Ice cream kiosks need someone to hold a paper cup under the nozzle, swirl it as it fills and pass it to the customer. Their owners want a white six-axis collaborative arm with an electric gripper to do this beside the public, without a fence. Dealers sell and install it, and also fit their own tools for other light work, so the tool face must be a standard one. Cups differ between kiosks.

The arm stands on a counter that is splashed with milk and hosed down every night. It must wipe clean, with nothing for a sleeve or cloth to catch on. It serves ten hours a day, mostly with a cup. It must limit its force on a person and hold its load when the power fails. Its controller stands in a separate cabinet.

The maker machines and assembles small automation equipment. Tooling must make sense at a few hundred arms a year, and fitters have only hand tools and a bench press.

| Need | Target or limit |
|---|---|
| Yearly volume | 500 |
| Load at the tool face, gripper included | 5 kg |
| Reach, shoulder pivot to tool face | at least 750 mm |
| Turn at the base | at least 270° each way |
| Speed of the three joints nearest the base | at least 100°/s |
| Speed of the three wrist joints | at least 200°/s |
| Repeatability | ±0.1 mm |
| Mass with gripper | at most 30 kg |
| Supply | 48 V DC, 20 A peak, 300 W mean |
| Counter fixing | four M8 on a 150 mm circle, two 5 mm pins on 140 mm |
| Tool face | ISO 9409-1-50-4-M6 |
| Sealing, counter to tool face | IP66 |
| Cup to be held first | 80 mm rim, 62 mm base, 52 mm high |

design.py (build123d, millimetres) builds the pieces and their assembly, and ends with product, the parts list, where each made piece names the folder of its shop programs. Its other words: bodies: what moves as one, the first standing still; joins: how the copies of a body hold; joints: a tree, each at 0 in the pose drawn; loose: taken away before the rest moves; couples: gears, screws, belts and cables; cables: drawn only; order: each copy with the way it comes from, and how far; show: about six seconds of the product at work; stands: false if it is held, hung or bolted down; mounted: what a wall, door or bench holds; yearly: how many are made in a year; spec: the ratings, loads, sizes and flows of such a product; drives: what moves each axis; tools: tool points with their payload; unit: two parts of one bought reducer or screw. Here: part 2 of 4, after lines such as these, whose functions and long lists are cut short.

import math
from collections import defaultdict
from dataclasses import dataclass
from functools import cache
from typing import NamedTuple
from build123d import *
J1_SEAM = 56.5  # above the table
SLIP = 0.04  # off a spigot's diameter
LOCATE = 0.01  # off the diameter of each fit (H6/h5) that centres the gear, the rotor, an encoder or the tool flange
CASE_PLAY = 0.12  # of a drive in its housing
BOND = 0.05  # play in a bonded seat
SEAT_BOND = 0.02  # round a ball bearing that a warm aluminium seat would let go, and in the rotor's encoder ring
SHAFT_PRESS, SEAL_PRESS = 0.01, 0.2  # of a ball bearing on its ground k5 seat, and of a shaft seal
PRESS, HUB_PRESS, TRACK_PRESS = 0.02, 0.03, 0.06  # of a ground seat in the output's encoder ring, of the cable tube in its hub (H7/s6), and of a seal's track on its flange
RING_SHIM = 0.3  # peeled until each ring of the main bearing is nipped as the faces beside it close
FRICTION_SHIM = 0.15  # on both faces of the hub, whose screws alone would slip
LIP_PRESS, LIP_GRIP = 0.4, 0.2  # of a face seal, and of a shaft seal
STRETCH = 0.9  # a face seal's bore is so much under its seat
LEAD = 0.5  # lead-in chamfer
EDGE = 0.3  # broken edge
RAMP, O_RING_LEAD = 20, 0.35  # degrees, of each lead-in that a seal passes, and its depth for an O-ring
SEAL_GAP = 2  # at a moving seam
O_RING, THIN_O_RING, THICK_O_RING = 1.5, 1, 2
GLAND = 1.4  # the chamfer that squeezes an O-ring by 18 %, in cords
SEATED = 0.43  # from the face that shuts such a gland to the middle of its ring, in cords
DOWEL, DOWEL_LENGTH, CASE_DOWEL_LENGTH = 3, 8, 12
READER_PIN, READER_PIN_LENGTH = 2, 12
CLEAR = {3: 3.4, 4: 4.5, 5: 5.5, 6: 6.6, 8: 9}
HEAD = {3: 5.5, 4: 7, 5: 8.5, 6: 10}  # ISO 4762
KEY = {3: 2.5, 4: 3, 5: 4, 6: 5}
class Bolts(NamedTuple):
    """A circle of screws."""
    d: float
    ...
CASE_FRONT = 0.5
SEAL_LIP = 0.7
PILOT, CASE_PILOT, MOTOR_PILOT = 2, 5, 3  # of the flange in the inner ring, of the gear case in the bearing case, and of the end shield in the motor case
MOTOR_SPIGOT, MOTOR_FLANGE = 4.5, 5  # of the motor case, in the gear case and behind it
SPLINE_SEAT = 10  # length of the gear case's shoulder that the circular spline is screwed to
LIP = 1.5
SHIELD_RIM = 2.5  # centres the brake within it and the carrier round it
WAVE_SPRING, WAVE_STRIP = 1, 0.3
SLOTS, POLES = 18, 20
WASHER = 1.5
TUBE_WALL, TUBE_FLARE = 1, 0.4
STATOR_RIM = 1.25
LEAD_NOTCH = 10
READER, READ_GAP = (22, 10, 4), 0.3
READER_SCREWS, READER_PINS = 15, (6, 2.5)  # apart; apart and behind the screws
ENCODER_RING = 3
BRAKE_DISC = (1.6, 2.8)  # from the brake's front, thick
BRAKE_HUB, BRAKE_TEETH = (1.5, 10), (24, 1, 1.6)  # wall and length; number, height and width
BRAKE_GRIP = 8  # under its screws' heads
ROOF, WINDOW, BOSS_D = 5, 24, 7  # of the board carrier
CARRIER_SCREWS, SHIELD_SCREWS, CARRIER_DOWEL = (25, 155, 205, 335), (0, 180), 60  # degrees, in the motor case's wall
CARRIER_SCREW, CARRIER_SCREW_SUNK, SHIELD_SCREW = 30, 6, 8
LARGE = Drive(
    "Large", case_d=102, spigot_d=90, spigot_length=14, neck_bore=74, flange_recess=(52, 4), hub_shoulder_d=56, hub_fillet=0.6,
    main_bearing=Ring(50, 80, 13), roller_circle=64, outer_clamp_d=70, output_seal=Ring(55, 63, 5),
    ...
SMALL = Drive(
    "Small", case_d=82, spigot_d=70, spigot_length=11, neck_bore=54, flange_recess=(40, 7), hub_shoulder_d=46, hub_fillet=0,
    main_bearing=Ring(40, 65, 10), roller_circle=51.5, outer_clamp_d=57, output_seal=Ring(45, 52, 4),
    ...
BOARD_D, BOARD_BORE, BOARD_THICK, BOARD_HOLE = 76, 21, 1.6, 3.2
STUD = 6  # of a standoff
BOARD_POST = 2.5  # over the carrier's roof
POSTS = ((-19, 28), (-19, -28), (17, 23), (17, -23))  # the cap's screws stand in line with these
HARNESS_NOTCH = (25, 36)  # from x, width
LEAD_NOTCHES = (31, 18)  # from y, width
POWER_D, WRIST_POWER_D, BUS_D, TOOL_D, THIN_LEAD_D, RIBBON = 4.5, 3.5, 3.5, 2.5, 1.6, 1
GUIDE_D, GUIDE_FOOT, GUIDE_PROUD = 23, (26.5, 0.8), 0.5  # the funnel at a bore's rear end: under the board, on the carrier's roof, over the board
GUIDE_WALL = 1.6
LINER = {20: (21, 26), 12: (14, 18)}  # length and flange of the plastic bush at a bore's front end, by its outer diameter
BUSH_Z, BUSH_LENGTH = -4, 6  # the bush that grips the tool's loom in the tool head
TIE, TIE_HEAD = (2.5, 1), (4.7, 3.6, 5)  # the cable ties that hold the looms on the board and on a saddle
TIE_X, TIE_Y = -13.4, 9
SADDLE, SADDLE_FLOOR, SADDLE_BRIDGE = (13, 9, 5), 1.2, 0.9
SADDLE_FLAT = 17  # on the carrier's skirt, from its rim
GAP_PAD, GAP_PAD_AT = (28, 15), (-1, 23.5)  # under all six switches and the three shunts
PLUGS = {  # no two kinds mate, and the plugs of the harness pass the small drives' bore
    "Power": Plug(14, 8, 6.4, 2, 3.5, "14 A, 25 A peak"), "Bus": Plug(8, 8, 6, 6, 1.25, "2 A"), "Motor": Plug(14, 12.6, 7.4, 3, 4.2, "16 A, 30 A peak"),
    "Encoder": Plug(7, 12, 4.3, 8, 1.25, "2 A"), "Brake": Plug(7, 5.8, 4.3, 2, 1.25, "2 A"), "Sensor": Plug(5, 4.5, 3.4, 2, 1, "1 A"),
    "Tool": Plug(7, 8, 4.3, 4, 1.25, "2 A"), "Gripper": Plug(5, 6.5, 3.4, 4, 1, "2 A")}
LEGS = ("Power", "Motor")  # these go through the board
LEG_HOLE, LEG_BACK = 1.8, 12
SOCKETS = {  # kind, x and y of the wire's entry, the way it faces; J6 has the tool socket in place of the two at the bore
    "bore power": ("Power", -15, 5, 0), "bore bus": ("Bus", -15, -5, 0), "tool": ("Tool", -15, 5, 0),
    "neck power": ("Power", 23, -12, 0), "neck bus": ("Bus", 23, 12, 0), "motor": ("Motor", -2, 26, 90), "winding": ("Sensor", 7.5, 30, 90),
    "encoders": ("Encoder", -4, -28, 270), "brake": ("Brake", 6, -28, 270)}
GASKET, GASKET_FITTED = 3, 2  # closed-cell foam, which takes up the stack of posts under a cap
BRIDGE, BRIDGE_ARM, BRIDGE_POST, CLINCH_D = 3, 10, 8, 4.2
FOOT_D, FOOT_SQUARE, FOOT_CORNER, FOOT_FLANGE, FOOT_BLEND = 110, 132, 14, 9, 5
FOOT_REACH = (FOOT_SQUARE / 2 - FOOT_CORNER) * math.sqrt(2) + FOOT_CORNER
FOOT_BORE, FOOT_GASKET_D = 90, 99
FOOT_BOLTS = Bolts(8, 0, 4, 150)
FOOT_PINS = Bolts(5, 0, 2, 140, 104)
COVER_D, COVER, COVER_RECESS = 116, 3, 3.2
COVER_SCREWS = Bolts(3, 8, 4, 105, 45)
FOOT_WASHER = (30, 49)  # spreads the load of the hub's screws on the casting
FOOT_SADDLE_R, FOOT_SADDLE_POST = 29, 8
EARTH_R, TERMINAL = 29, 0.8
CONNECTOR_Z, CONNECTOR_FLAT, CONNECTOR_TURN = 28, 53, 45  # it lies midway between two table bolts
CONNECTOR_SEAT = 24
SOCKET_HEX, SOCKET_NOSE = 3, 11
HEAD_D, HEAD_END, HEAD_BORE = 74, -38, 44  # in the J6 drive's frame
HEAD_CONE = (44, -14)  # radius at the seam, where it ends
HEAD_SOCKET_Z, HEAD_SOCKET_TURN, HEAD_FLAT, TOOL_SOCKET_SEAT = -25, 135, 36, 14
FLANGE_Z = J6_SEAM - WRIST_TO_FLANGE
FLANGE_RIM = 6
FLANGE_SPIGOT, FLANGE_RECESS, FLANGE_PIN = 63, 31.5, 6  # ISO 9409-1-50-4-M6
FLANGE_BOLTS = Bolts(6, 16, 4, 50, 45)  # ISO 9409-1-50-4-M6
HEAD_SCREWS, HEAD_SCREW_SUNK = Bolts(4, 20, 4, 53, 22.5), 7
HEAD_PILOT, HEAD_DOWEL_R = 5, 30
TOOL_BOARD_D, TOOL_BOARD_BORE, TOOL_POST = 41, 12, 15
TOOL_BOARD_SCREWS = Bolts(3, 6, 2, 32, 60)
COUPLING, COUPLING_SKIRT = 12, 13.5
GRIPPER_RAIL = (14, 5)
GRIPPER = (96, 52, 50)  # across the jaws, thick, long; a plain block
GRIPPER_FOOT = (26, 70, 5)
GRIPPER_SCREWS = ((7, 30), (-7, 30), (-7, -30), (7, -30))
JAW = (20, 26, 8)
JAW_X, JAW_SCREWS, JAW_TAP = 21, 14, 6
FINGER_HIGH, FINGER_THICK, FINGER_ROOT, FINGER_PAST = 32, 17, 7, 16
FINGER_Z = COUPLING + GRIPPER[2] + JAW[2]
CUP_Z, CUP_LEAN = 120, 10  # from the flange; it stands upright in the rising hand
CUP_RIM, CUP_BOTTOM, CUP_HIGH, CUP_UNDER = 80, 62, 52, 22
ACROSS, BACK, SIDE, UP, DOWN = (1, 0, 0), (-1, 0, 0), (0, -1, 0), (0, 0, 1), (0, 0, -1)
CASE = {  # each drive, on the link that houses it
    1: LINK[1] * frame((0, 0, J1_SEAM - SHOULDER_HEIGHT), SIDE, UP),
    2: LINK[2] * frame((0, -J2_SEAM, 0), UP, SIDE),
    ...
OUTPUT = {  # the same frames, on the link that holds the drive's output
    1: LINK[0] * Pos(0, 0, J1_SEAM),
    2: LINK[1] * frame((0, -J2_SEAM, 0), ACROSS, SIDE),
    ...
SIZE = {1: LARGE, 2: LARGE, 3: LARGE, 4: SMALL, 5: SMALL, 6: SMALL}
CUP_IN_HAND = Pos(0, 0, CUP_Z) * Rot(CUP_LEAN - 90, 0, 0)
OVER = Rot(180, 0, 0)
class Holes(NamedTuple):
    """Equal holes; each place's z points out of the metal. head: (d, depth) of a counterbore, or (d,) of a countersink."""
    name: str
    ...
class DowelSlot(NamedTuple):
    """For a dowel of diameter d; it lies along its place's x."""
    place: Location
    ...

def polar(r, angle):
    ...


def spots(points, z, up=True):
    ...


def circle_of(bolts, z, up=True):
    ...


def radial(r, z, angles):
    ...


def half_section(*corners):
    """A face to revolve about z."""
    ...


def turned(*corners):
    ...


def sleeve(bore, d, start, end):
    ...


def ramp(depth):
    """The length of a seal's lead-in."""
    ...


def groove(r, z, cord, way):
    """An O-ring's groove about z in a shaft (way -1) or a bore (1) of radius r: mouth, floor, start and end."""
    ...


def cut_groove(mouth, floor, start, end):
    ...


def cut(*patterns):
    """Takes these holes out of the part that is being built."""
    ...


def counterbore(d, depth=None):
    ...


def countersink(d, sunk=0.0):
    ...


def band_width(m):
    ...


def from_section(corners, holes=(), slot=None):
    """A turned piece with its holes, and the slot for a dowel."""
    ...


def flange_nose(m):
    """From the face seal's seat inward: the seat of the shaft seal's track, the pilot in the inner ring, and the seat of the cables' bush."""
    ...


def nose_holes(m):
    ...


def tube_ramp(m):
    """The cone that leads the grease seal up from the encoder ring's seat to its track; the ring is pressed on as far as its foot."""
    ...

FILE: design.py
def cable_tube_section(m):
    """It brings the output angle back to the second encoder and keeps the harness off the rotor. Its shoulder stops on the hub, and its far end slides into a bearing
    and is flared, so that the rim lies behind the throat of the cable guide."""
    bore, root, end = m.tube_d / 2 - TUBE_WALL, (m.tube_d + HUB_PRESS) / 2, (m.tube_d - LOCATE) / 2
    (r, _), (seat, _) = cone = tube_ramp(m)
    return [(bore, m.hub_z, EDGE), (root, m.hub_z, EDGE), (root, m.hub_end), (r, m.hub_end), *cone,
            (seat, m.output_ring_z + ENCODER_RING), (end, m.roof_z), (end, m.tube_end, EDGE), (bore + TUBE_FLARE, m.tube_end), (bore, m.tube_end - ramp(TUBE_FLARE))]


def make_cable_tube(m):
    return from_section(cable_tube_section(m))


def bolt_ring(bore, d, thick, pattern, dowels=()):
    with BuildPart() as ring:
        with BuildSketch():
            Circle(d / 2)
            Circle(bore / 2, mode=Mode.SUBTRACT)
            with PolarLocations(pattern.circle / 2, pattern.count, pattern.first):
                Circle(CLEAR[pattern.d] / 2, mode=Mode.SUBTRACT)
            for dowel in dowels:
                with Locations(dowel):
                    Circle(CLEAR[DOWEL] / 2, mode=Mode.SUBTRACT)
        extrude(amount=thick)
    return ring.part


def make_flex_washer(m):
    return bolt_ring(m.tube_seal.bore + 0.4, m.boss[0] - 0.2, WASHER, m.flex)


def make_friction_shim(m):
    return bolt_ring(m.boss[2] + 0.2, m.boss[0], FRICTION_SHIM, m.flex)


def make_flange_shim(m):
    return bolt_ring(m.tube_d, m.main_bearing.bore - 3 * THIN_O_RING, FRICTION_SHIM, m.flange, [(m.dowel_r, 0)])


def make_foot_washer():
    return bolt_ring(*FOOT_WASHER, WASHER, LARGE.flange)


# ---------------------------------------------------------------- the drive's case
def long_holes(m, start, end, heads=False):
    """For the screws that go through into the housing, and the two that tie the drive together."""
    return [Holes(name, circle_of(pattern, start, False), "drill", CLEAR[pattern.d if heads else m.mount.d], end - start, True, counterbore(pattern.d, z - start) if heads else ())
            for name, pattern, z in (("long screws", m.mount, m.mount_head_z), ("tie screws", m.tie, m.tie_head_z))]


def bearing_case_section(m):
    """The chamfer at the mouth of its bore is an O-ring's gland. Its front edge leads the base collar's O-ring on."""
    r, seal, relief, seat = (m.case_d - CASE_PLAY) / 2, m.output_seal.d / 2, m.outer_clamp_d / 2, m.main_bearing.d / 2
    lip, end = CASE_FRONT + SEAL_LIP, m.case_joint
    return [(seal - 2, CASE_FRONT), (r - O_RING_LEAD, CASE_FRONT), (r, CASE_FRONT + ramp(O_RING_LEAD)), (r, end, EDGE), (seat, end, GLAND * THIN_O_RING), (seat, m.bearing_z), (relief, m.bearing_z),
            (relief, m.bearing_z - LEAD), (seal, m.bearing_z - LEAD, LEAD), (seal, lip), (seal - 2, lip)]


def bearing_case_holes(m):
    band = [Holes("band screws", radial(m.case_d / 2, band_width(m) / 2, (0, 180)), "tap", 3, 5.5)] if m is LARGE else []
    return [*long_holes(m, CASE_FRONT, m.case_joint, True), *band]


def make_bearing_case(m):
    return from_section(bearing_case_section(m), bearing_case_holes(m))


def gear_case_section(m):
    """It closes on the bearing case's face, and its spigot nips the split outer ring through a shim. The circular spline is screwed to its shoulder from the rear,
    and one bore centres both that spline and the motor."""
    r, spigot, relief, bore = (m.case_d - CASE_PLAY) / 2, (m.main_bearing.d - LOCATE) / 2, m.outer_clamp_d / 2, m.spline_d / 2
    tip, start, end, shoulder = m.bearing_end + RING_SHIM, m.case_joint, m.motor_joint, m.spline.circle / 2 - m.spline.d - 0.5
    return [(relief, tip), (spigot, tip, EDGE), (spigot, start), (r, start, EDGE), (r, end, EDGE), (bore + O_RING_LEAD, end), (bore, end - ramp(O_RING_LEAD)), (bore, m.spline_z),
            (shoulder, m.spline_z, EDGE), (shoulder, m.spline_z - SPLINE_SEAT), (relief, m.spline_z - SPLINE_SEAT - 2)]


def case_dowel(m):
    """One dowel clocks the gear case, the motor case and the housing."""
    return -m.mount.circle / 2, 0


def gear_case_holes(m):
    return [*long_holes(m, m.case_joint, m.motor_joint),
            Holes("spline screws", circle_of(m.spline, m.spline_z), "tap", m.spline.d, m.spline.length - m.spline_width + 1.5)]


def gear_case_slot(m):
    return DowelSlot(Pos(*case_dowel(m), m.motor_joint), DOWEL, DOWEL_LENGTH / 2 + 0.5)


def make_gear_case(m):
    return from_section(gear_case_section(m), gear_case_holes(m), gear_case_slot(m))


def middle(ring):
    """The radius at which a ball bearing's rings part."""
    return (ring.bore + ring.d) / 4


def motor_case_section(m):
    """The boss of the rotor seal stands out between the heads of the circular spline's screws."""
    r, body, spigot, stator, seal = (m.case_d - CASE_PLAY) / 2, m.motor_d / 2, (m.spline_d - LOCATE) / 2, m.stator.d / 2, m.rotor_seal.d / 2
    seat, lip = (m.front_bearing.d + SEAT_BOND) / 2, middle(m.front_bearing) + 1
    return [(seal + 3, m.motor_z, EDGE), (seal + 3, m.motor_face), (spigot, m.motor_face, EDGE), (spigot, m.motor_joint), (r, m.motor_joint, EDGE), (r, m.mount_z, 1),
            (body, m.mount_z), (body, m.shield_z, EDGE), (stator, m.shield_z, LEAD),
            (stator, m.stator_z), (stator - STATOR_RIM, m.stator_z), (stator - STATOR_RIM, m.floor_z), (seat, m.floor_z, LEAD), (seat, m.front_z),
            (lip, m.front_z), (lip, m.front_z - LIP), (seal, m.front_z - LIP), (seal, m.motor_z, LEAD)]


def motor_groove(m):
    return groove(m.spline_d / 2, m.motor_joint - 1.7, THIN_O_RING, -1)


def in_wall(m, angles, z, up=True):
    """Places over the wall of the motor case."""
    return spots([polar(m.wall_r, angle) for angle in angles], z, up)


def motor_case_holes(m):
    start, thick = m.motor_joint, MOTOR_FLANGE
    return [Holes("long screws", circle_of(m.mount, start, False), "drill", CLEAR[m.mount.d], thick, True),
            Holes("tie screws", circle_of(m.tie, start, False), "tap", m.tie.d, thick, True),
            Holes("case dowel", spots([case_dowel(m)], start, False), "ream", DOWEL, thick, True),
            Holes("carrier and shield screws", in_wall(m, CARRIER_SCREWS + SHIELD_SCREWS, m.shield_z), "tap", 3, 9),
            Holes("carrier dowel", in_wall(m, [CARRIER_DOWEL], m.shield_z), "ream", DOWEL, (DOWEL_LENGTH - LIP) / 2)]


def lead_notch_floor(m):
    return m.stator_end + 0.5


def make_motor_case(m):
    with BuildPart() as case:
        revolve(half_section(*motor_case_section(m)), Axis.Z)
        cut_groove(*motor_groove(m))
        with BuildSketch(Plane.XY.offset(lead_notch_floor(m))):
            Rectangle(LEAD_NOTCH, m.motor_d, align=(Align.CENTER, Align.MIN))
        extrude(amount=m.shield_z - lead_notch_floor(m), mode=Mode.SUBTRACT)
        cut(*motor_case_holes(m))
    return case.part


def end_shield_section(m):
    r, pilot, seat, lip, brake = m.motor_d / 2, (m.stator.d - LOCATE) / 2, m.rear_bearing.d / 2, middle(m.rear_bearing), m.brake_d / 2
    start, rim = m.shield_z - MOTOR_PILOT, m.brake_z + SHIELD_RIM
    return [(seat, m.rear_z, EDGE), (seat + 3, m.rear_z, EDGE), (seat + 3, start), (pilot, start, EDGE), (pilot, m.shield_z), (r, m.shield_z, EDGE), (r, m.brake_z, EDGE),
            (pilot, m.brake_z), (pilot, rim, EDGE), (brake, rim, LEAD), (brake, m.brake_z), (lip, m.brake_z, EDGE), (lip, m.brake_z - LIP), (seat, m.brake_z - LIP)]


def end_shield_holes(m):
    return [Holes("brake screws", circle_of(m.brake, m.brake_z), "tap", m.brake.d, LIP + MOTOR_PILOT, True),
            Holes("screws and dowel", in_wall(m, (*CARRIER_SCREWS, *SHIELD_SCREWS, CARRIER_DOWEL), m.brake_z), "drill", CLEAR[3], LIP, True)]


def make_end_shield(m):
    return from_section(end_shield_section(m), end_shield_holes(m))


# ---------------------------------------------------------------- the rotor shaft, and the carrier and board behind the brake
def rotor_shaft_section(m):
    bore, front, magnets, rear = m.shaft_bore / 2, (m.front_bearing.bore + SHAFT_PRESS) / 2, (m.rotor_bore - BOND) / 2, (m.rear_bearing.bore + SHAFT_PRESS) / 2
    shoulder, collar, back = middle(m.front_bearing) - 1.5, m.rotor_bore / 2 + 2, middle(m.rear_bearing) - 0.5
    nose, ring, seat, end = (m.front_bearing.bore - LOCATE) / 2, m.rotor_ring_z, (m.encoder_seat - SEAT_BOND) / 2, m.rotor_ring_z + ENCODER_RING
    return [(bore, m.shaft_z, EDGE), (nose, m.shaft_z, LEAD), (nose, m.front_z - 1.5), (front, m.front_z - 0.5), (front, m.floor_z),
            (shoulder, m.floor_z), (shoulder, m.stator_z - 3), (collar, m.stator_z - 3, EDGE), (collar, m.stator_z), (magnets, m.stator_z),
            (magnets, m.stator_end, LEAD), (back, m.stator_end), (back, m.rear_z), (rear, m.rear_z), (rear, m.brake_z - LIP), (rear - 0.1, m.brake_z),
            (rear - 0.1, ring), (seat, ring), (seat, end, EDGE), (bore, end)]


def rotor_shaft_holes(m):
    return [Holes("wave generator screws", circle_of(m.cam, m.shaft_z, False), "tap", m.cam.d, m.cam.length / 2 + 1.5)]


def make_rotor_shaft(m):
    with BuildPart() as shaft:
        revolve(half_section(*rotor_shaft_section(m)), Axis.Z)
        with BuildSketch(Plane.XY.offset(m.brake_hub_z)):
            with Locations((0, m.shaft_flats / 2 + 5), (0, -m.shaft_flats / 2 - 5)):
                Rectangle(m.rotor_bore, 10)
        extrude(amount=m.board_z - m.brake_z, mode=Mode.SUBTRACT)
        cut(*rotor_shaft_holes(m))
    return shaft.part


def reader_screws(m):
    return [(way * READER_SCREWS / 2, -m.reader_r) for way in (1, -1)]


def reader_pins(m):
    return [(way * READER_PINS[0] / 2, -m.reader_r - READER_PINS[1]) for way in (1, -1)]


def carrier_section(m):
    """A cup over the brake. Its roof holds the cable tube's bearing, both encoder heads and the board, whose heat its skirt leads into the motor case.
    The skirt guides it over the brake, so that the heads pass their rings."""
    r, roof, pilot, bore = m.motor_d / 2, max(m.motor_d, BOARD_D) / 2, m.stator.d / 2, m.brake_d / 2 + 0.1
    seat, lip, step, floor = (m.tube_bearing.d + SEAT_BOND) / 2, middle(m.tube_bearing) + 0.5, m.brake_z + SHIELD_RIM + 0.5, m.roof_z + m.tube_bearing.width
    return [(pilot, m.brake_z, EDGE), (r, m.brake_z, EDGE), *([(r, m.roof_z), (roof, m.roof_z, EDGE)] if roof > r else []), (roof, m.board_z), (lip, m.board_z),
            (lip, floor), (seat, floor), (seat, m.roof_z, EDGE), (bore, m.roof_z), (bore, step, LEAD), (pilot, step)]


def carrier_flats(m):
    """Where a roof that is wider than the motor is cut back for the leads and the harness."""
    return m.motor_d / 2 + 1


def saddle_place(m):
    return radial(m.saddle_x, m.saddle_z, (0,))[0]


def carrier_holes(m):
    return [Holes("carrier dowel", in_wall(m, [CARRIER_DOWEL], m.brake_z, False), "ream", DOWEL, DOWEL_LENGTH / 2),
            Holes("carrier screws", in_wall(m, CARRIER_SCREWS, m.roof_top), "drill", CLEAR[3], m.roof_top - m.brake_z, True, (BOSS_D, CARRIER_SCREW_SUNK)),
            Holes("standoffs", spots(POSTS, m.board_z), "tap", 3, STUD - BOARD_THICK + 0.8),
            Holes("reader screws", spots(reader_screws(m), m.roof_top), "tap", 3, ROOF, True),
            Holes("reader pins", spots(reader_pins(m), m.roof_top), "ream", READER_PIN, ROOF, True),
            Holes("saddle screw", [saddle_place(m)], "tap", 3, m.saddle_x - m.brake_d / 2 + 0.5, True)]


def shield_screw_notch():
    """Width and depth."""
    return HEAD[3] + 2.5, 3.5


def make_board_carrier(m):
    flat, (notch, deep) = carrier_flats(m), shield_screw_notch()
    with BuildPart() as carrier:
        revolve(half_section(*carrier_section(m)), Axis.Z)
        with BuildSketch(Plane.XY.offset(m.roof_top)):
            Circle(m.case_d / 2)
            with Locations(*POSTS):
                Circle(BOSS_D / 2, mode=Mode.SUBTRACT)
        extrude(amount=BOARD_POST, mode=Mode.SUBTRACT)
        with Locations((flat, 0, m.brake_z)):
            Box(m.case_d, 2 * flat, m.board_z, align=(Align.MAX, Align.CENTER, Align.MIN), mode=Mode.INTERSECT)
        with BuildSketch(Plane.XY.offset(m.brake_z)):
            Rectangle(WINDOW, m.motor_d, align=(Align.CENTER, Align.MAX))
        extrude(amount=m.roof_z - m.brake_z, mode=Mode.SUBTRACT)
        with BuildSketch(Plane.XY.offset(m.brake_z)):
            Rectangle(m.case_d, notch, rotation=SHIELD_SCREWS[0])
        extrude(amount=deep, mode=Mode.SUBTRACT)
        with Locations((m.saddle_x, 0, m.brake_z)):
            Box(SADDLE[2], m.motor_d, SADDLE_FLAT, align=(Align.MIN, Align.CENTER, Align.MIN), mode=Mode.SUBTRACT)
        cut(*carrier_holes(m))
    return carrier.part


def make_drive_board():
    with BuildPart() as board:
        with BuildSketch():
            Circle(BOARD_D / 2)
            with Locations((HARNESS_NOTCH[0] + 10, 0)):
                RectangleRounded(20, HARNESS_NOTCH[1], 2, mode=Mode.SUBTRACT)
            with Locations((0, LEAD_NOTCHES[0] + 10), (0, -LEAD_NOTCHES[0] - 10)):
                RectangleRounded(LEAD_NOTCHES[1], 20, 2, mode=Mode.SUBTRACT)
            Circle(BOARD_BORE / 2, mode=Mode.SUBTRACT)
            with Locations(*POSTS):
                Circle(BOARD_HOLE / 2, mode=Mode.SUBTRACT)
            for kind, x, y, turn in SOCKETS.values():
                if kind in LEGS:
                    with Locations(Pos(x, y) * Rot(0, 0, turn) * Pos(-LEG_BACK, 0)), GridLocations(0, PLUGS[kind].pitch, 1, PLUGS[kind].poles):
                        Circle(LEG_HOLE / 2, mode=Mode.SUBTRACT)
            with Locations((TIE_X, TIE_Y), (TIE_X, -TIE_Y)):
                SlotOverall(TIE[0] + 1.5, TIE[1] + 1, mode=Mode.SUBTRACT)
        extrude(amount=BOARD_THICK)
    return board.part


def make_cable_guide(m):
    """A funnel that stands still between carrier and board. It keeps the looms off the board's edge and off the turning rim of the cable tube."""
    throat, neck, top, (foot, thick) = m.tube_d / 2 - TUBE_WALL, BOARD_BORE / 2 - 0.1, BOARD_POST + BOARD_THICK + GUIDE_PROUD, GUIDE_FOOT
    with BuildPart() as guide:
        revolve(half_section((throat, 0), (foot / 2, 0), (foot / 2, thick), (GUIDE_D / 2, thick), (GUIDE_D / 2, BOARD_POST - 0.1), (neck, BOARD_POST - 0.1), (neck, top, EDGE), (throat + 0.1, top)), Axis.Z)
        fillet(guide.faces().sort_by(Axis.Z)[-1].inner_wires()[0].edges(), min(neck - throat - LEAD, top - 1))
        if neck - throat > 3 * GUIDE_WALL:
            inner, outer = throat + GUIDE_WALL, neck - GUIDE_WALL
            revolve(half_section((inner, 0), (outer + 1, 0), (outer, top - GUIDE_WALL), (inner + 0.1, top - GUIDE_WALL, 1)), Axis.Z, mode=Mode.SUBTRACT)
    return guide.part


def bridge_blank():
    with BuildSketch() as blank:
        Circle(BRIDGE_ARM)
        for post in POSTS:
            SlotCenterPoint(Vector(post) / 2, post, BRIDGE_ARM)
        Circle(CLINCH_D / 2, mode=Mode.SUBTRACT)
    return blank.face()


def bridge_holes():
    return [Holes("screws", spots(POSTS, BRIDGE), "drill", CLEAR[3], BRIDGE, True, countersink(3))]


def make_cap_bridge():
    with BuildPart() as bridge:
        extrude(bridge_blank(), amount=BRIDGE)
        cut(*bridge_holes())
    return bridge.part


# ---------------------------------------------------------------- foot, in the frame of J1's output
def foot_section(blend=0):
    floor, r, top = -J1_SEAM, FOOT_D / 2, -SEAL_GAP
    rebate = floor + COVER_RECESS + GASKET_FITTED
    return [*flange_nose(LARGE), (FOOT_BORE / 2, LARGE.seat_z, 2), (FOOT_BORE / 2, rebate), (FOOT_GASKET_D / 2, rebate), (FOOT_GASKET_D / 2, floor + COVER_RECESS),
            (COVER_D / 2 + 0.3, floor + COVER_RECESS), (COVER_D / 2 + 0.3, floor), (FOOT_REACH + 1, floor), (FOOT_REACH + 1, floor + FOOT_FLANGE),
            (r, floor + FOOT_FLANGE, blend), (r, top, LEAD), ((LARGE.spigot_d - SLIP) / 2, top)]


def connector_place():
    return radial(CONNECTOR_FLAT, CONNECTOR_Z - J1_SEAM, (CONNECTOR_TURN,))[0]


def earth_place():
    return Rot(0, 0, CONNECTOR_TURN) * Pos(0, EARTH_R, LARGE.seat_z) * OVER


def foot_post_place():
    return Rot(0, 0, CONNECTOR_TURN) * Pos(FOOT_SADDLE_R, 0, LARGE.seat_z) * OVER


def foot_holes():
    floor = -J1_SEAM
    return [*nose_holes(LARGE),
            Holes("table bolts", circle_of(FOOT_BOLTS, floor, False), "drill", CLEAR[FOOT_BOLTS.d], FOOT_FLANGE, True),
            Holes("table pins", circle_of(FOOT_PINS, floor, False), "ream", FOOT_PINS.d, FOOT_FLANGE, True),
            Holes("cover screws", circle_of(COVER_SCREWS, floor + COVER_RECESS, False), "tap", COVER_SCREWS.d, 6.5),
            Holes("earth screw", [earth_place()], "tap", 4, 6.5),
            Holes("saddle's post", [foot_post_place()], "tap", 3, STUD + 1),
            Holes("connector", [connector_place()], "tap", 16, CONNECTOR_FLAT - FOOT_BORE / 2 + 1.5, True)]


def make_foot():
    with BuildPart() as foot:
        revolve(half_section(*foot_section()), Axis.Z)
        fillet(foot.edges().filter_by(GeomType.CIRCLE).filter_by(lambda edge: abs(edge.radius - FOOT_D / 2) < 0.01).sort_by(Axis.Z)[0], FOOT_BLEND)
        with BuildSketch():
            RectangleRounded(FOOT_SQUARE, FOOT_SQUARE, FOOT_CORNER, rotation=45)
        extrude(amount=J1_SEAM + 1, both=True, mode=Mode.INTERSECT)
        for z in (-J1_SEAM, FOOT_FLANGE - J1_SEAM):
            chamfer(foot.faces().filter_by(Plane.XY).filter_by_position(Axis.Z, z - 0.1, z + 0.1)[0].outer_wire().edges(), LEAD)
        with Locations(connector_place()):
            Cylinder(CONNECTOR_SEAT / 2, 5, align=(Align.CENTER, Align.CENTER, Align.MIN), mode=Mode.SUBTRACT)
        cut(*foot_holes())
    return foot.part


def foot_cover_holes():
    return [Holes("screws", circle_of(COVER_SCREWS, 0, False), "drill", CLEAR[COVER_SCREWS.d], COVER, True, countersink(COVER_SCREWS.d))]


def make_foot_cover():
    with BuildPart() as cover:
        with BuildSketch():
            Circle(COVER_D / 2)
        extrude(amount=COVER)
        cut(*foot_cover_holes())
    return cover.part


# ---------------------------------------------------------------- tool head and flange, in the frame of J6's output
def tool_head_section():
    cone, cone_end = HEAD_CONE
    return [*flange_nose(SMALL), (HEAD_BORE / 2, SMALL.seat_z), (HEAD_BORE / 2, HEAD_END, GLAND * THIN_O_RING), (HEAD_D / 2, HEAD_END, EDGE), (HEAD_D / 2, cone_end),
            (cone, -SEAL_GAP - 2), (cone, -SEAL_GAP, EDGE), ((SMALL.spigot_d - SLIP) / 2, -SEAL_GAP)]


def tool_socket_place():
    return radial(HEAD_FLAT, HEAD_SOCKET_Z, (HEAD_SOCKET_TURN,))[0]


def tool_head_holes():
    return [*nose_holes(SMALL), Holes("flange screws", circle_of(HEAD_SCREWS, HEAD_END, False), "tap", HEAD_SCREWS.d, 9),
            Holes("flange dowel", spots([(HEAD_DOWEL_R, 0)], HEAD_END, False), "ream", DOWEL, DOWEL_LENGTH / 2),
            Holes("board standoffs", circle_of(TOOL_BOARD_SCREWS, SMALL.nose_z), "tap", TOOL_BOARD_SCREWS.d, SMALL.nose_z - SMALL.seat_z, True),
            Holes("tool socket", [tool_socket_place()], "tap", 8, HEAD_FLAT - HEAD_BORE / 2 + 1, True)]


def make_tool_head():
    with BuildPart() as head:
        revolve(half_section(*tool_head_section()), Axis.Z)
        with Locations(tool_socket_place()):
            Cylinder(TOOL_SOCKET_SEAT / 2, 5, align=(Align.CENTER, Align.CENTER, Align.MIN), mode=Mode.SUBTRACT)
        cut(*tool_head_holes())
    return head.part


def tool_flange_section():
    """Its face is that of ISO 9409-1-50-4-M6."""
    pilot, spigot, rim = (HEAD_BORE - LOCATE) / 2, (FLANGE_SPIGOT - SLIP) / 2, HEAD_END - FLANGE_RIM
    return [(0, FLANGE_Z + 6), (FLANGE_RECESS / 2, FLANGE_Z + 6), (FLANGE_RECESS / 2, FLANGE_Z, LEAD), (spigot, FLANGE_Z, LEAD), (spigot, rim), (HEAD_D / 2, rim, EDGE),
            (HEAD_D / 2, HEAD_END, EDGE), (pilot, HEAD_END), (pilot, HEAD_END + HEAD_PILOT, LEAD), (0, HEAD_END + HEAD_PILOT)]


def tool_flange_holes():
    return [Holes("tool screws", circle_of(FLANGE_BOLTS, FLANGE_Z, False), "tap", FLANGE_BOLTS.d, 12.5),
            Holes("tool pin", spots([(FLANGE_BOLTS.circle / 2, 0)], FLANGE_Z, False), "ream", FLANGE_PIN, 7),
            Holes("head screws", circle_of(HEAD_SCREWS, FLANGE_Z, False), "drill", CLEAR[HEAD_SCREWS.d], HEAD_END - FLANGE_Z, True, counterbore(HEAD_SCREWS.d, HEAD_SCREW_SUNK))]


def tool_flange_slot():
    return DowelSlot(Pos(HEAD_DOWEL_R, 0, HEAD_END), DOWEL, DOWEL_LENGTH / 2 + 0.5)


def make_tool_flange():
    return from_section(tool_flange_section(), tool_flange_holes(), tool_flange_slot())


def make_tool_board():
    with BuildPart() as board:
        with BuildSketch():
            Circle(TOOL_BOARD_D / 2)
            Circle(TOOL_BOARD_BORE / 2, mode=Mode.SUBTRACT)
            with PolarLocations(TOOL_BOARD_SCREWS.circle / 2, TOOL_BOARD_SCREWS.count):
                Circle(BOARD_HOLE / 2, mode=Mode.SUBTRACT)
        extrude(amount=BOARD_THICK)
    return board.part


# ---------------------------------------------------------------- coupling and fingers, in the tool's frame
def coupling_section():
    """It fits over the spigot of ISO 9409-1-50-4-M6."""
    return [(0, 0), (FLANGE_SPIGOT / 2, 0), (FLANGE_SPIGOT / 2, -COUPLING_SKIRT, LEAD), (HEAD_D / 2, -COUPLING_SKIRT, EDGE), (HEAD_D / 2, COUPLING, 1), (0, COUPLING)]


def coupling_holes():
    return [Holes("flange screws", circle_of(FLANGE_BOLTS, COUPLING), "drill", CLEAR[FLANGE_BOLTS.d], COUPLING, True, counterbore(FLANGE_BOLTS.d)),
            Holes("gripper screws", spots(GRIPPER_SCREWS, COUPLING), "tap", 4, COUPLING, True)]


def coupling_slot():
    return DowelSlot(Pos(FLANGE_BOLTS.circle / 2, 0, COUPLING), FLANGE_PIN, COUPLING, True)


def make_coupling():
    return from_section(coupling_section(), coupling_holes(), coupling_slot())


def cup_r(y):
    return CUP_BOTTOM / 2 + (CUP_RIM - 4 - CUP_BOTTOM) / 2 * (y + CUP_UNDER) / CUP_HIGH


def finger_screws():
    return spots([(JAW_X, way * JAW_SCREWS / 2) for way in (1, -1)], FINGER_Z + FINGER_ROOT)


def make_finger():
    """A quarter of a tapered ring and more, on a pad that is screwed to the jaw; the far finger is its opposite hand."""
    low, high = -FINGER_HIGH / 2, FINGER_HIGH / 2
    with BuildPart() as finger:
        with BuildSketch(Plane.XZ.offset(low)):
            with Locations((0, CUP_Z)):
                Circle(cup_r(0) + FINGER_THICK)
            with Locations((JAW_X - JAW[0] / 2, FINGER_Z)):
                Rectangle(CUP_RIM, CUP_Z + FINGER_PAST - FINGER_Z, align=Align.MIN, mode=Mode.INTERSECT)
                Rectangle(JAW[0] + 8, 3 * FINGER_ROOT, align=Align.MIN)
        extrude(amount=FINGER_HIGH)
        with Locations(CUP_IN_HAND):
            add(turned((0, 2 * low), (cup_r(2 * low), 2 * low), (cup_r(2 * high), 2 * high), (0, 2 * high)), mode=Mode.SUBTRACT)
        chamfer(finger.faces().filter_by(Plane.XY).sort_by(Axis.Z)[-1].edges(), 1.5)
        cut(Holes("screws", [Pos(0, 0, 32) * p for p in finger_screws()], "drill", CLEAR[4], FINGER_ROOT + 32, True, counterbore(4, 32)))
    return finger.part


def make_far_finger():
    with BuildPart() as finger:
        add(mirror(make_finger(), Plane.YZ, mode=Mode.PRIVATE))
    return finger.part


# ---------------------------------------------------------------- bought: fasteners
def hexagon(flats, start, end):
    return Solid.extrude(Face(Wire.make_polygon([Vector(*polar(flats / math.sqrt(3), k * 60), start) for k in range(6)])), (0, 0, end - start))


def make_screw(d, length):
    """ISO 4762."""
    with BuildPart() as screw:
        revolve(half_section((0, -length), (d / 2, -length, d / 10), (d / 2, 0), (HEAD[d] / 2, 0), (HEAD[d] / 2, d, d / 10), (0, d)), Axis.Z)
        add(hexagon(KEY[d], 0.45 * d, d), mode=Mode.SUBTRACT)
    return screw.part


def make_sunk_screw(d, length):
    """ISO 10642."""
    with BuildPart() as screw:
        revolve(half_section((0, -length), (d / 2, -length, d / 10), (d / 2, -0.62 * d), (1.12 * d, 0), (0, 0)), Axis.Z)
        add(hexagon(KEY[d] - 0.5, -0.44 * d, 0), mode=Mode.SUBTRACT)
    return screw.part


def make_button_screw(d, length):
    """ISO 7380."""
    with BuildPart() as screw:
        revolve(half_section((0, -length), (d / 2, -length, d / 10), (d / 2, 0), (0.95 * d, 0), (0.95 * d, 0.08 * d), (0.72 * d, 0.38 * d), (0.42 * d, 0.55 * d), (0, 0.55 * d)), Axis.Z)
        add(hexagon(KEY[d] - 0.5, 0.2 * d, d), mode=Mode.SUBTRACT)
    return screw.part

def make_dowel(d, length):
    return from_section([(0, 0), (d / 2, 0, d / 10), (d / 2, length, d / 10), (0, length)])


def make_ring(bore, d, start, end):
    return from_section([(bore / 2, start), (d / 2, start), (d / 2, end), (bore / 2, end)])


def make_clinch_nut():
    return from_section([(1.5, -0.9), (CLINCH_D / 2, -0.9), (CLINCH_D / 2, 0), (3.15, 0), (3.15, 1.5), (1.5, 1.5)])


def make_standoff(length):
    with BuildPart() as standoff:
        add(hexagon(5.5, 0, length))
        add(turned((0, -STUD), (1.5, -STUD, EDGE), (1.5, 0), (0, 0)))
        add(sleeve(0, 3, length - STUD - 0.5, length), mode=Mode.SUBTRACT)
    return standoff.part


def make_ring_terminal():
    with BuildPart() as terminal:
        with BuildSketch():
            Circle(4)
            Rectangle(8, 4, align=(Align.MIN, Align.CENTER))
            Circle(2.15, mode=Mode.SUBTRACT)
        extrude(amount=TERMINAL)
        with Locations((11, 0, 2.2)):
            Cylinder(2.1, 8, rotation=(0, 90, 0))
    return terminal.part


# ---------------------------------------------------------------- bought: bearings, seals, gear, motor, brake and encoders
def raceway(ring, r):
    """The line between the rings; the balls or rollers count to the inner one."""
    half, size = ring.width / 2, (ring.d - ring.bore) / 8
    return [(r, 0, EDGE), (r, half - size), (r + size, half), (r, half + size), (r, ring.width, EDGE)]


def make_inner_ring(ring, parts_at=None, corner=EDGE):
    return from_section([(ring.bore / 2, 0, corner), *raceway(ring, (parts_at or middle(ring)) - 0.03), (ring.bore / 2, ring.width, corner)])


def make_outer_ring(ring, parts_at=None):
    return from_section([(ring.d / 2, 0, EDGE), *raceway(ring, (parts_at or middle(ring)) + 0.03), (ring.d / 2, ring.width, EDGE)])


def make_wave_spring(m):
    """Its crests stand 0.15 into the bearing and the end shield that it presses on."""
    room, steps = WAVE_SPRING - WAVE_STRIP, 8 * m.spring_waves
    heights = [room / 2 + (room / 2 + 0.15) * math.cos(2 * math.pi * m.spring_waves * k / steps) for k in range(steps)]
    inner, outer = (Edge.make_spline([Vector(*polar(r, 360 * k / steps), z) for k, z in enumerate(heights)], periodic=True, parameters=list(range(steps + 1)))
                    for r in (middle(m.rear_bearing) + 0.3, m.rear_bearing.d / 2 - 0.1))
    with BuildPart() as spring:
        add(Solid.extrude(Face.make_surface_from_curves(inner, outer), (0, 0, WAVE_STRIP)))
    return spring.part


def make_shaft_seal(ring):
    """Its open side, toward the grease, is +z."""
    a, b, w = ring.bore / 2, (ring.d + SEAL_PRESS) / 2, ring.width
    return from_section([(a + 0.8, 0), (b, 0), (b, w, EDGE), (b - 1, w), (b - 1, 1.2), (a + 1.6, 1.2), (a + 1.6, w - 1), (a + 0.6, w - 1), (a - LIP_GRIP, w - 1.8), (a - LIP_GRIP, w - 2.2)])


def make_face_seal(m):
    """It grips the output flange, and its lip is pressed on the housing's mouth, or at J1 on the base collar."""
    a, b = (m.spigot_d - STRETCH) / 2, m.band_r - 0.4
    return from_section([(a, -SEAL_GAP), (b, -SEAL_GAP), (b, -1.4), (b - 2, -1.2), (b, LIP_PRESS), (b - 0.8, LIP_PRESS), (b - 4, -0.8), (a, -0.8)])


def o_ring_bore(m):
    return m.spigot_d - 2 * O_RING


def grease_rings(m):
    """Bore and cord of the three O-rings that close the grease chamber."""
    return {"hub": (m.main_bearing.bore - 2 * THIN_O_RING, THIN_O_RING), "case": (m.main_bearing.d, THIN_O_RING), "motor": (m.spline_d - 2 * THIN_O_RING, THIN_O_RING)}


def make_o_ring(bore, cord=O_RING):
    with BuildPart() as ring:
        Torus((bore + cord) / 2, cord / 2)
    return ring.part


def make_ring_shim(m):
    return make_ring(m.main_bearing.bore, m.output_seal.bore - 1, 0, RING_SHIM)


def make_case_shim(m):
    return make_ring(m.outer_clamp_d, m.main_bearing.d - 0.2, 0, RING_SHIM)


def make_tool_bush():
    """Slit from its rim, to open round the finished loom, which it grips."""
    with BuildPart() as bush:
        with BuildSketch():
            Circle(SMALL.tube_d / 2 + 0.2)
            Circle(TOOL_D / 2 - 0.1, mode=Mode.SUBTRACT)
            Rectangle(SMALL.tube_d, 0.3, align=(Align.MIN, Align.CENTER), mode=Mode.SUBTRACT)
        extrude(amount=BUSH_LENGTH)
    return bush.part


def make_liner(m):
    """The looms turn and slide in it."""
    (length, flange), bore, r = LINER[m.tube_d], m.tube_d / 2 - TUBE_WALL, (m.tube_d + TRACK_PRESS) / 2
    return from_section([(bore, -1, LEAD), (flange / 2, -1), (flange / 2, 0), (r, 0), (r, length - 1, LEAD), (bore, length - 1)])


def make_saddle():
    """The tie passes over the screw's head, under two bridges."""
    with BuildPart() as saddle:
        with BuildSketch():
            RectangleRounded(*SADDLE[:2], 1.5)
        extrude(amount=SADDLE[2])
        cut(Holes("screw", [Pos(0, 0, SADDLE[2])], "drill", CLEAR[3], SADDLE[2], True, counterbore(3, SADDLE[2] - SADDLE_FLOOR)))
        with Locations((0, 0, SADDLE[2] - SADDLE_BRIDGE)):
            Box(TIE[0] + 0.5, SADDLE[1], TIE[1] + 0.2, align=(Align.CENTER, Align.CENTER, Align.MAX), mode=Mode.SUBTRACT)
    return saddle.part


def tie_round(corners, head):
    """A cable tie as drawn tight round these corners (y, z)."""
    width, thick = TIE
    with BuildPart() as tie:
        with BuildSketch(Plane.YZ):
            Polygon(*corners, align=None)
            offset(amount=thick)
            Polygon(*corners, align=None, mode=Mode.SUBTRACT)
        extrude(amount=width / 2, both=True)
        with Locations((0, *head)):
            Box(*TIE_HEAD, align=(Align.CENTER, Align.MIN, Align.MIN))
    return tie.part


def make_board_tie(first, second=("Bus", BUS_D)):
    """Round the cables of these plugs and, through its slots, round the board."""
    y = TIE_Y - TIE[1] / 2
    top = lambda kind, d: BOARD_THICK + (PLUGS[kind].height + d) / 2
    far = [(2 - y, top(*second)), (-y, top(*second) - 2)] if second else [(-y, BOARD_THICK)]
    return tie_round([(-y, 0), (y, 0), (y, top(*first) - 2), (y - 2, top(*first)), (3.5, top(*first)), *far], (y, BOARD_THICK + 0.2))


def make_saddle_tie(power):
    """Round a power loom of that diameter, the bus loom beside it, and the saddle's bridges."""
    y, top, low = SADDLE[1] / 2, SADDLE[2], SADDLE[2] - SADDLE_BRIDGE
    return tie_round([(-y, low), (y, low), (y, top + 0.5 * BUS_D), (0.7 * BUS_D, top + BUS_D), (-0.4 * power, top + power), (-0.7 * power, top + power), (-y, top + 0.7 * power)], (y, low - 1))


def make_gap_pad():
    """The switches under the board sink into it."""
    with BuildPart() as pad:
        Box(*GAP_PAD, BOARD_POST, align=(Align.CENTER, Align.CENTER, Align.MIN))
    return pad.part


def make_circular_spline(m):
    bore, r = m.tooth_circle / 2 + 0.05, (m.spline_d - LOCATE) / 2
    return from_section([(bore, m.spline_z, EDGE), (r, m.spline_z, EDGE), (r, m.motor_z, EDGE), (bore, m.motor_z)],
                        [Holes("screws", circle_of(m.spline, m.motor_z), "drill", CLEAR[m.spline.d], m.spline_width, True)])


def make_flexspline(m):
    teeth, boss, top, skin = m.tooth_circle / 2 - 0.05, m.boss[0] / 2, m.cup_z + m.boss[1], m.cup_z + 2
    return from_section([(m.boss[2] / 2, m.cup_z), (boss, m.cup_z), (boss, skin), (teeth - 0.35, skin, 0.6), (teeth - 0.35, m.spline_z), (teeth, m.spline_z), (teeth, m.motor_z - 1),
                         (teeth - 0.85, m.motor_z - 1), (teeth - 0.85, skin + 0.6, 0.3), (boss, skin + 0.6), (boss, top), (m.boss[2] / 2, top)],
                        [Holes("screws", circle_of(m.flex, top), "drill", CLEAR[m.flex.d], m.boss[1], True)])


def make_wave_generator(m):
    """Its hub is the rotor seal's track, and keeps the front bearing on the shaft; its collar holds the seal that runs on the cable tube."""
    r, hub, seat, recess, start = m.tooth_circle / 2 - 1, m.rotor_seal.bore / 2, m.front_bearing.bore / 2, m.cam.circle / 2 + 3, m.spline_z + 0.5
    seal, mouth = m.tube_seal.d / 2, m.tube_seal_z - m.tube_seal.width
    return from_section([(seal, mouth, LEAD), (seal + 2, mouth, EDGE), (seal + 2, start), (r, start, LEAD), (r, m.motor_z - 1), (hub, m.motor_z - 1),
                         (hub, m.front_z - ramp(LEAD)), (hub - LEAD, m.front_z), (seat, m.front_z), (seat, m.shaft_z),
                         (m.shaft_bore / 2, m.shaft_z), (m.shaft_bore / 2, m.cam_z), (recess, m.cam_z), (recess, m.tube_seal_z), (seal, m.tube_seal_z)],
                        [Holes("screws", circle_of(m.cam, m.shaft_z), "drill", CLEAR[m.cam.d], m.shaft_z - m.cam_z, True)])


def stator_slots(m, play=0.0):
    start, end = m.stator.bore / 2 + 1, m.stator.d / 2 - 3
    with BuildSketch() as slots:
        with PolarLocations((start + end) / 2, SLOTS):
            Rectangle(end - start + play, 0.55 * math.pi * m.stator.bore / SLOTS + play)
    return slots.sketch


def make_stator_stack(m):
    with BuildPart() as stack:
        with BuildSketch(Plane.XY.offset(m.stator_z)):
            Circle((m.stator.d - BOND) / 2)
            Circle(m.stator.bore / 2, mode=Mode.SUBTRACT)
            add(stator_slots(m, BOND), mode=Mode.SUBTRACT)
        extrude(amount=m.stator.width)
    return stack.part


def make_winding(m):
    """The coils in their slots, with both potted ends."""
    a, b = m.stator.bore / 2 + 0.5, m.stator.d / 2 - 2.25
    with BuildPart() as winding:
        with BuildSketch(Plane.XY.offset(m.stator_z)):
            add(stator_slots(m))
        extrude(amount=m.stator.width)
        for root, end in ((m.stator_z, m.stator_z - m.winding), (m.stator_end, m.stator_end + m.winding)):
            revolve(half_section((a, root), (b, root), (b, end, 1), (a, end, 1)), Axis.Z)
    return winding.part


def make_magnet_rotor(m):
    r = m.stator.bore / 2 - 0.6
    with BuildPart() as rotor:
        with BuildSketch(Plane.XY.offset(m.stator_z)):
            Circle(r)
            Circle(m.rotor_bore / 2, mode=Mode.SUBTRACT)
            with PolarLocations(r, POLES):
                Rectangle(4, 0.8, mode=Mode.SUBTRACT)
        extrude(amount=m.stator.width)
    return rotor.part


def make_brake_body(m):
    """Friction plate, room for the disc, and behind it armature, springs and coil."""
    bore, r, room = m.rear_bearing.bore / 2 + BRAKE_HUB[0] + BRAKE_TEETH[1] + 0.5, (m.brake_d - SLIP) / 2, m.brake.circle / 2 - 2.5
    front, back = m.brake_z + BRAKE_DISC[0] - 0.1, m.brake_z + sum(BRAKE_DISC) + 0.1
    with BuildPart() as brake:
        revolve(half_section((bore, m.brake_z), (r, m.brake_z, EDGE), (r, m.brake_end, LEAD), (bore, m.brake_end), (bore, back), (room, back), (room, front), (bore, front)), Axis.Z)
        cut(Holes("screws", circle_of(m.brake, m.brake_end), "drill", CLEAR[m.brake.d], m.brake_length, True, counterbore(m.brake.d, m.brake_length - BRAKE_GRIP)))
    return brake.part


def brake_spline(m, play=0.0):
    root, (count, high, wide) = m.rear_bearing.bore / 2 + BRAKE_HUB[0], BRAKE_TEETH
    with BuildSketch() as spline:
        Circle(root + play)
        with PolarLocations(root, count):
            Rectangle(2 * (high + play), wide + play)
    return spline.sketch


def make_brake_hub(m):
    """Steel, bonded on the shaft's two flats, which bear 9 MPa at most."""
    with BuildPart() as hub:
        with BuildSketch(Plane.XY.offset(m.brake_hub_z)):
            add(brake_spline(m))
            with BuildSketch(mode=Mode.SUBTRACT):
                Circle(m.rear_bearing.bore / 2 - 0.07)
                Rectangle(m.rotor_bore, m.shaft_flats + BOND, mode=Mode.INTERSECT)
        extrude(amount=BRAKE_HUB[1])
        chamfer(hub.faces().sort_by(Axis.Z)[0].inner_wires()[0].edges(), EDGE)
    return hub.part


def make_brake_disc(m):
    """A steel disc with a lining bonded on each face; it floats on the hub's teeth."""
    with BuildPart() as disc:
        with BuildSketch(Plane.XY.offset(m.brake_z + BRAKE_DISC[0])):
            Circle(m.brake.circle / 2 - 3)
            add(brake_spline(m, BOND), mode=Mode.SUBTRACT)
        extrude(amount=BRAKE_DISC[1])
    return disc.part


def make_encoder_ring(m, bore):
    """Two threads take a puller."""
    r = m.encoder_d / 2
    return from_section([(bore / 2, 0), (r, 0), (r, ENCODER_RING), (bore / 2, ENCODER_RING)],
                        [Holes("puller", circle_of(Bolts(2.5, 0, 2, r + bore / 2 - 1), ENCODER_RING), "tap", 2.5, ENCODER_RING, True)])


def make_encoder_head():
    with BuildPart() as head:
        with BuildSketch():
            RectangleRounded(*READER[:2], 1.5)
            with GridLocations(READER_SCREWS, 0, 2, 1):
                Circle(BOARD_HOLE / 2, mode=Mode.SUBTRACT)
            with Locations((0, -READER_PINS[1])), GridLocations(READER_PINS[0], 0, 2, 1):
                Circle((READER_PIN + LOCATE) / 2, mode=Mode.SUBTRACT)
        extrude(amount=READER[2])
    return head.part


# ---------------------------------------------------------------- bought: connectors, gripper and cup
def make_board_connector(kind):
    """The wires leave toward +x; socket and keyed plug are drawn as one piece."""
    length, width, height = PLUGS[kind][:3]
    with BuildPart() as pair:
        with Locations((-length, 0, 0)):
            Box(0.6 * length, width, height, align=(Align.MIN, Align.CENTER, Align.MIN))
        with Locations((0, 0, height / 2)):
            Box(0.4 * length, width - 1, height - 1, align=(Align.MAX, Align.CENTER, Align.CENTER))
        with Locations((-0.15 * length, 0, height - 0.5)):
            Box(0.45 * length, 0.3 * width, 1.2, align=(Align.MAX, Align.CENTER, Align.MIN))
    return pair.part


def make_panel_socket(d, behind, flats):
    """Screwed into the wall from outside, up to its hexagon."""
    with BuildPart() as socket:
        revolve(half_section((0, -behind), (d / 2, -behind, LEAD), (d / 2, SOCKET_NOSE, LEAD), (0, SOCKET_NOSE)), Axis.Z)
        add(hexagon(flats, 0, SOCKET_HEX))
    return socket.part


def make_plug_nut(d, length):
    """The ribbed coupling nut."""
    with BuildPart() as nut:
        revolve(half_section((d / 2, SOCKET_HEX + 1), (d / 2 + 1.7, SOCKET_HEX + 1, LEAD), (d / 2 + 1.7, length, LEAD), (0, length), (0, SOCKET_NOSE), (d / 2, SOCKET_NOSE)), Axis.Z)
        with BuildSketch(Plane.XY.offset(SOCKET_HEX + 3)):
            with PolarLocations(d / 2 + 1.9, 12):
                Circle(0.6)
        extrude(amount=length - SOCKET_HEX - 5, mode=Mode.SUBTRACT)
    return nut.part


def make_plug_boot(d, start, length):
    grip, end = start + 0.6 * (length - start), length
    return from_section([(0, start), (d / 2 + 0.5, start), (d / 2 + 0.5, grip), (0.3 * d, end, LEAD), (0, end)])


def make_gripper_body():
    across, thick, long = GRIPPER
    with BuildPart() as body:
        with BuildSketch(Plane.XY.offset(COUPLING)):
            RectangleRounded(*GRIPPER_FOOT[:2], 4)
            with Locations(*GRIPPER_SCREWS):
                Circle(CLEAR[4] / 2, mode=Mode.SUBTRACT)
        extrude(amount=GRIPPER_FOOT[2])
        with BuildSketch(Plane.XY.offset(COUPLING + GRIPPER_FOOT[2])):
            RectangleRounded(across, thick, 6)
        extrude(amount=long - GRIPPER_FOOT[2])
        chamfer(body.faces().sort_by(Axis.Z)[-1].edges(), 2)
        with Locations((0, 0, COUPLING + long)):
            Box(across - 4, GRIPPER_RAIL[0], 2 * GRIPPER_RAIL[1], mode=Mode.SUBTRACT)
    return body.part


def make_gripper_jaw():
    with BuildPart() as jaw:
        with Locations((0, 0, FINGER_Z)):
            Box(JAW[0], JAW[1], JAW[2] - 0.1, align=(Align.CENTER, Align.CENTER, Align.MAX))
            Box(JAW[0], GRIPPER_RAIL[0] - 0.1, JAW[2] + GRIPPER_RAIL[1] - 0.05, align=(Align.CENTER, Align.CENTER, Align.MAX))
        cut(Holes("fingers", spots([(0, way * JAW_SCREWS / 2) for way in (1, -1)], FINGER_Z), "drill", 4, JAW_TAP))
    return jaw.part


def make_cup():
    low, high = -CUP_UNDER, CUP_HIGH - CUP_UNDER
    return from_section([(0, low + 4), (cup_r(low + 4) - 0.6, low + 4), (cup_r(low) - 0.6, low), (cup_r(low), low), (cup_r(high - 2.5), high - 2.5), (CUP_RIM / 2, high - 2.5, 0.7),
                         (CUP_RIM / 2, high, 0.7), (cup_r(high) - 0.6, high), (cup_r(low + 4.6) - 0.6, low + 4.6), (0, low + 4.6)])


# ---------------------------------------------------------------- where each copy sits, what holds it, and the order of work
LINKS = ("foot", "shoulder", "upper arm", "elbow", "forearm", "wrist", "hand")
HOUSED = {1: "shoulder", 2: "upper arm", 3: "upper arm", 4: "elbow", 5: "forearm", 6: "wrist"}
DRIVEN = {1: "foot", 2: "shoulder", 3: "elbow", 4: "forearm", 5: "wrist", 6: "hand"}
PLACES, BODIES, JOINS, MOTORS, SADDLES = defaultdict(list), defaultdict(list, foot=[]), [], {}, {}


def xyz(vector):
    return [round(v, 4) + 0.0 for v in vector]


def along(at, direction=UP):
    return xyz((at * Pos(direction)).position - at.position)


def up(z):
    return Pos(0, 0, z)


def fit(name, body, *places):
    """Records copies of a piece on a body, and gives their names."""
    names = [f"{name}-{len(PLACES[name]) + k + 1}" for k in range(len(places))]
    PLACES[name] += places
    BODIES[body] += names
    return names


def join(how, copies, to):
    JOINS.extend([copy, to[0], how] for copy in copies)
    return copies


def put(copies, at, travel):
    """A step: they come along the z of that place, from so far away."""
    return {"put": copies, "from": along(at, UP if travel > 0 else DOWN), "travel": abs(travel)}


def group(name, steps, at, travel):
    return [{"group": name, "steps": steps}, put([f"@{name}"], at, travel)]


def screws(d, length, body, at, places, kind="Screw"):
    places = [at * place for place in places]
    return put(fit(f"{kind} M{d}x{length}", body, *places), places[0], length + 2 * d)


def bolts(pattern, body, at, z, head_up=True):
    return screws(pattern.d, pattern.length, body, at, circle_of(pattern, z, head_up))


def ring_in_groove(name, body, at, place):
    """An O-ring is sprung into its groove."""
    return {"put": fit(name, body, at * up(sum(place[2:]) / 2)), "in_place": "opened"}


def motor_steps(j):
    """Stator, rotor and wave generator, on the motor case; the rotor still turns freely."""
    m, at, body, rotor, size = SIZE[j], CASE[j], HOUSED[j], f"J{j} rotor", SIZE[j].tag
    case, shaft, shield = fit(f"{size} motor case", body, at), fit(f"{size} rotor shaft", rotor, at), fit(f"{size} end shield", body, at)
    front = join("glue", fit(f"{size} front bearing outer ring", body, at * up(m.front_z)), case) + join("press", fit(f"{size} front bearing inner ring", rotor, at * up(m.front_z)), shaft)
    rear = fit(f"{size} rear bearing outer ring", body, at * up(m.rear_z)) + join("press", fit(f"{size} rear bearing inner ring", rotor, at * up(m.rear_z)), shaft)
    stator = join("glue", fit(f"{size} stator", body, at), case) + fit(f"{size} winding", body, at)
    magnets = join("glue", fit(f"{size} magnet rotor", rotor, at), shaft)
    generator = fit(f"{size} wave generator", rotor, at)
    MOTORS[j] |= {"by": [stator[0], magnets[0]], "generator": generator[0], "shaft": shaft}
    dowel = join("press", fit("Case dowel", body, at * Pos(*case_dowel(m), m.mount_z - (MOTOR_FLANGE + CASE_DOWEL_LENGTH) / 2)), case)
    pin = join("press", fit("Dowel", body, at * in_wall(m, [CARRIER_DOWEL], m.shield_z - (DOWEL_LENGTH - LIP) / 2)[0]), case)
    return [{"put": case}, put(front, at, 50), put(stator, at, 50),
            *group(f"J{j} rotor", [{"put": shaft}, put(magnets, at, 60), put(rear, at, 40)], at, 65),
            put(fit(f"{size} wave spring", body, at * up(m.rear_z + m.rear_bearing.width)), at, 30), put(pin, at, 30), put(shield, at, 35),
            screws(3, SHIELD_SCREW, body, at, in_wall(m, SHIELD_SCREWS, m.brake_z)), put(dowel, at, -20),
            ring_in_groove(f"{size} motor O-ring", body, at, motor_groove(m)),
            put(join("press", fit(f"{size} rotor seal", body, at * up(m.front_z - LIP) * OVER), case), at, -15), put(generator, at, -15), bolts(m.cam, rotor, at, m.cam_z, False),
            put(join("press", fit(f"{size} tube seal", rotor, at * up(m.tube_seal_z) * OVER), generator), at, -15)]


def brake_steps(j):
    m, at, body, rotor, size = SIZE[j], CASE[j], HOUSED[j], f"J{j} rotor", SIZE[j].tag
    return [put(join("glue", fit(f"{size} brake hub", rotor, at), MOTORS[j]["shaft"]), at, 35),
            put(fit(f"{size} brake", body, at) + fit(f"{size} brake disc", rotor, at), at, 35), bolts(m.brake, body, at, m.brake_z + BRAKE_GRIP)]


def output_steps(j):
    """Hub, main bearing, flexspline and cable tube, in their two cases. The circular spline goes over the round flexspline last, with the teeth in view."""
    m, at, out, body, driven, size = SIZE[j], CASE[j], OUTPUT[j], HOUSED[j], DRIVEN[j], SIZE[j].tag
    hub, gear_case, bearing_case = fit(f"{size} output hub", driven, out), fit(f"{size} gear case", body, at), fit(f"{size} bearing case", body, at)
    tube, cup = join("press", fit(f"{size} cable tube", driven, out), hub), fit(f"{size} flexspline", driven, out)
    spline = fit(f"{size} circular spline", body, at)
    MOTORS[j] = {"cup": cup[0], "spline": spline[0], "tube": tube, "hub": hub}
    bearing = fit(f"{size} main bearing outer ring", body, at * up(m.bearing_z)) + fit(f"{size} main bearing inner ring", driven, out * up(m.bearing_z))
    seal = join("press", fit(f"{size} output seal", body, at * up(CASE_FRONT + SEAL_LIP)), bearing_case)
    return [{"put": hub}, put(tube, out, 30), put(bearing, at, -20), put(fit(f"{size} case shim", body, at * up(m.bearing_end)), at, 130), put(gear_case, at, 130),
            put(fit(f"{size} friction shim", driven, out * up(m.cup_z - FRICTION_SHIM)), out, 130), put(cup, out, 130),
            put(fit(f"{size} flexspline washer", driven, out * up(m.cup_z + m.boss[1])), out, 120), bolts(m.flex, driven, out, m.cup_z + m.boss[1] + WASHER),
            put(fit(f"{size} case O-ring", body, at * up(m.case_joint - SEATED * THIN_O_RING)), at, -25),
            *group(f"J{j} bearing case", [{"put": bearing_case}, put(seal, at, 25)], at, -25), put(spline, at, 110), bolts(m.spline, body, at, m.motor_z)]


def saddle_steps(j, body, at):
    """j: the drive that it is screwed to, or 0 in the foot."""
    SADDLES[j] = fit("Tie saddle", body, at), body, at
    return [put(SADDLES[j][0], at, 40), screws(3, 6, body, at, [up(SADDLE_FLOOR)], "Button screw")]


def tie_step(j):
    """Once the looms that come to this saddle are plugged, and lie straight with the joints at zero."""
    saddle, body, at = SADDLES[j]
    return {"put": join("tie", fit("Wrist saddle tie" if j > 4 else "Saddle tie", body, at), saddle), "in_place": "tied"}


def carrier_steps(j):
    """From the rear: the encoder rings, and over them the carrier with the tube's bearing and both heads. Four screws and a puller undo all of it.
    The rotor's ring slides on by hand, so that no press works through the motor's bearings; a medium-strength retaining compound holds it, which the puller shears."""
    m, at, out, body, size = SIZE[j], CASE[j], OUTPUT[j], HOUSED[j], SIZE[j].tag
    fast = join("glue", fit(f"{size} rotor encoder ring", f"J{j} rotor", at * up(m.rotor_ring_z)), MOTORS[j]["shaft"])
    slow = join("press", fit(f"{size} output encoder ring", DRIVEN[j], out * up(m.output_ring_z)), MOTORS[j]["tube"])
    carrier = fit(f"{size} board carrier", body, at)
    bearing = join("glue", fit(f"{size} tube bearing outer ring", body, at * up(m.roof_z)), carrier) + fit(f"{size} tube bearing inner ring", DRIVEN[j], out * up(m.roof_z))
    pins = join("press", fit("Reader pin", body, *(at * p for p in spots(reader_pins(m), m.reader_z))), carrier)
    heads = [put(fit("Encoder head", body, at * Pos(0, -m.reader_r, m.reader_z + k * READER[2])), at, -30) for k in (1, 0)]
    steps = [{"put": carrier}, put(bearing, at, -30), put(pins, at, -30), *heads, screws(3, 12, body, at, spots(reader_screws(m), m.reader_z, False), "Button screw"),
             *saddle_steps(j, body, at * saddle_place(m))]
    return [put(fast, at, 50), put(slow, at, 50), *group(f"J{j} carrier", steps, at, 60), screws(3, CARRIER_SCREW, body, at, in_wall(m, CARRIER_SCREWS, m.roof_top - CARRIER_SCREW_SUNK)),
            put(join("glue", fit("Gap pad", body, at * Pos(*GAP_PAD_AT, m.roof_top)), carrier), at, 50)]


def socket_steps(name, board, body, at, sockets):
    """A board with its sockets, built aside; at is its upper face."""
    soldered = [copy for kind, x, y, turn in sockets for copy in join("solder", fit(f"{kind} connector", body, at * Pos(x, y) * Rot(0, 0, turn)), board)]
    return group(name, [{"put": board}, put(soldered, at, 10)], at, 50)
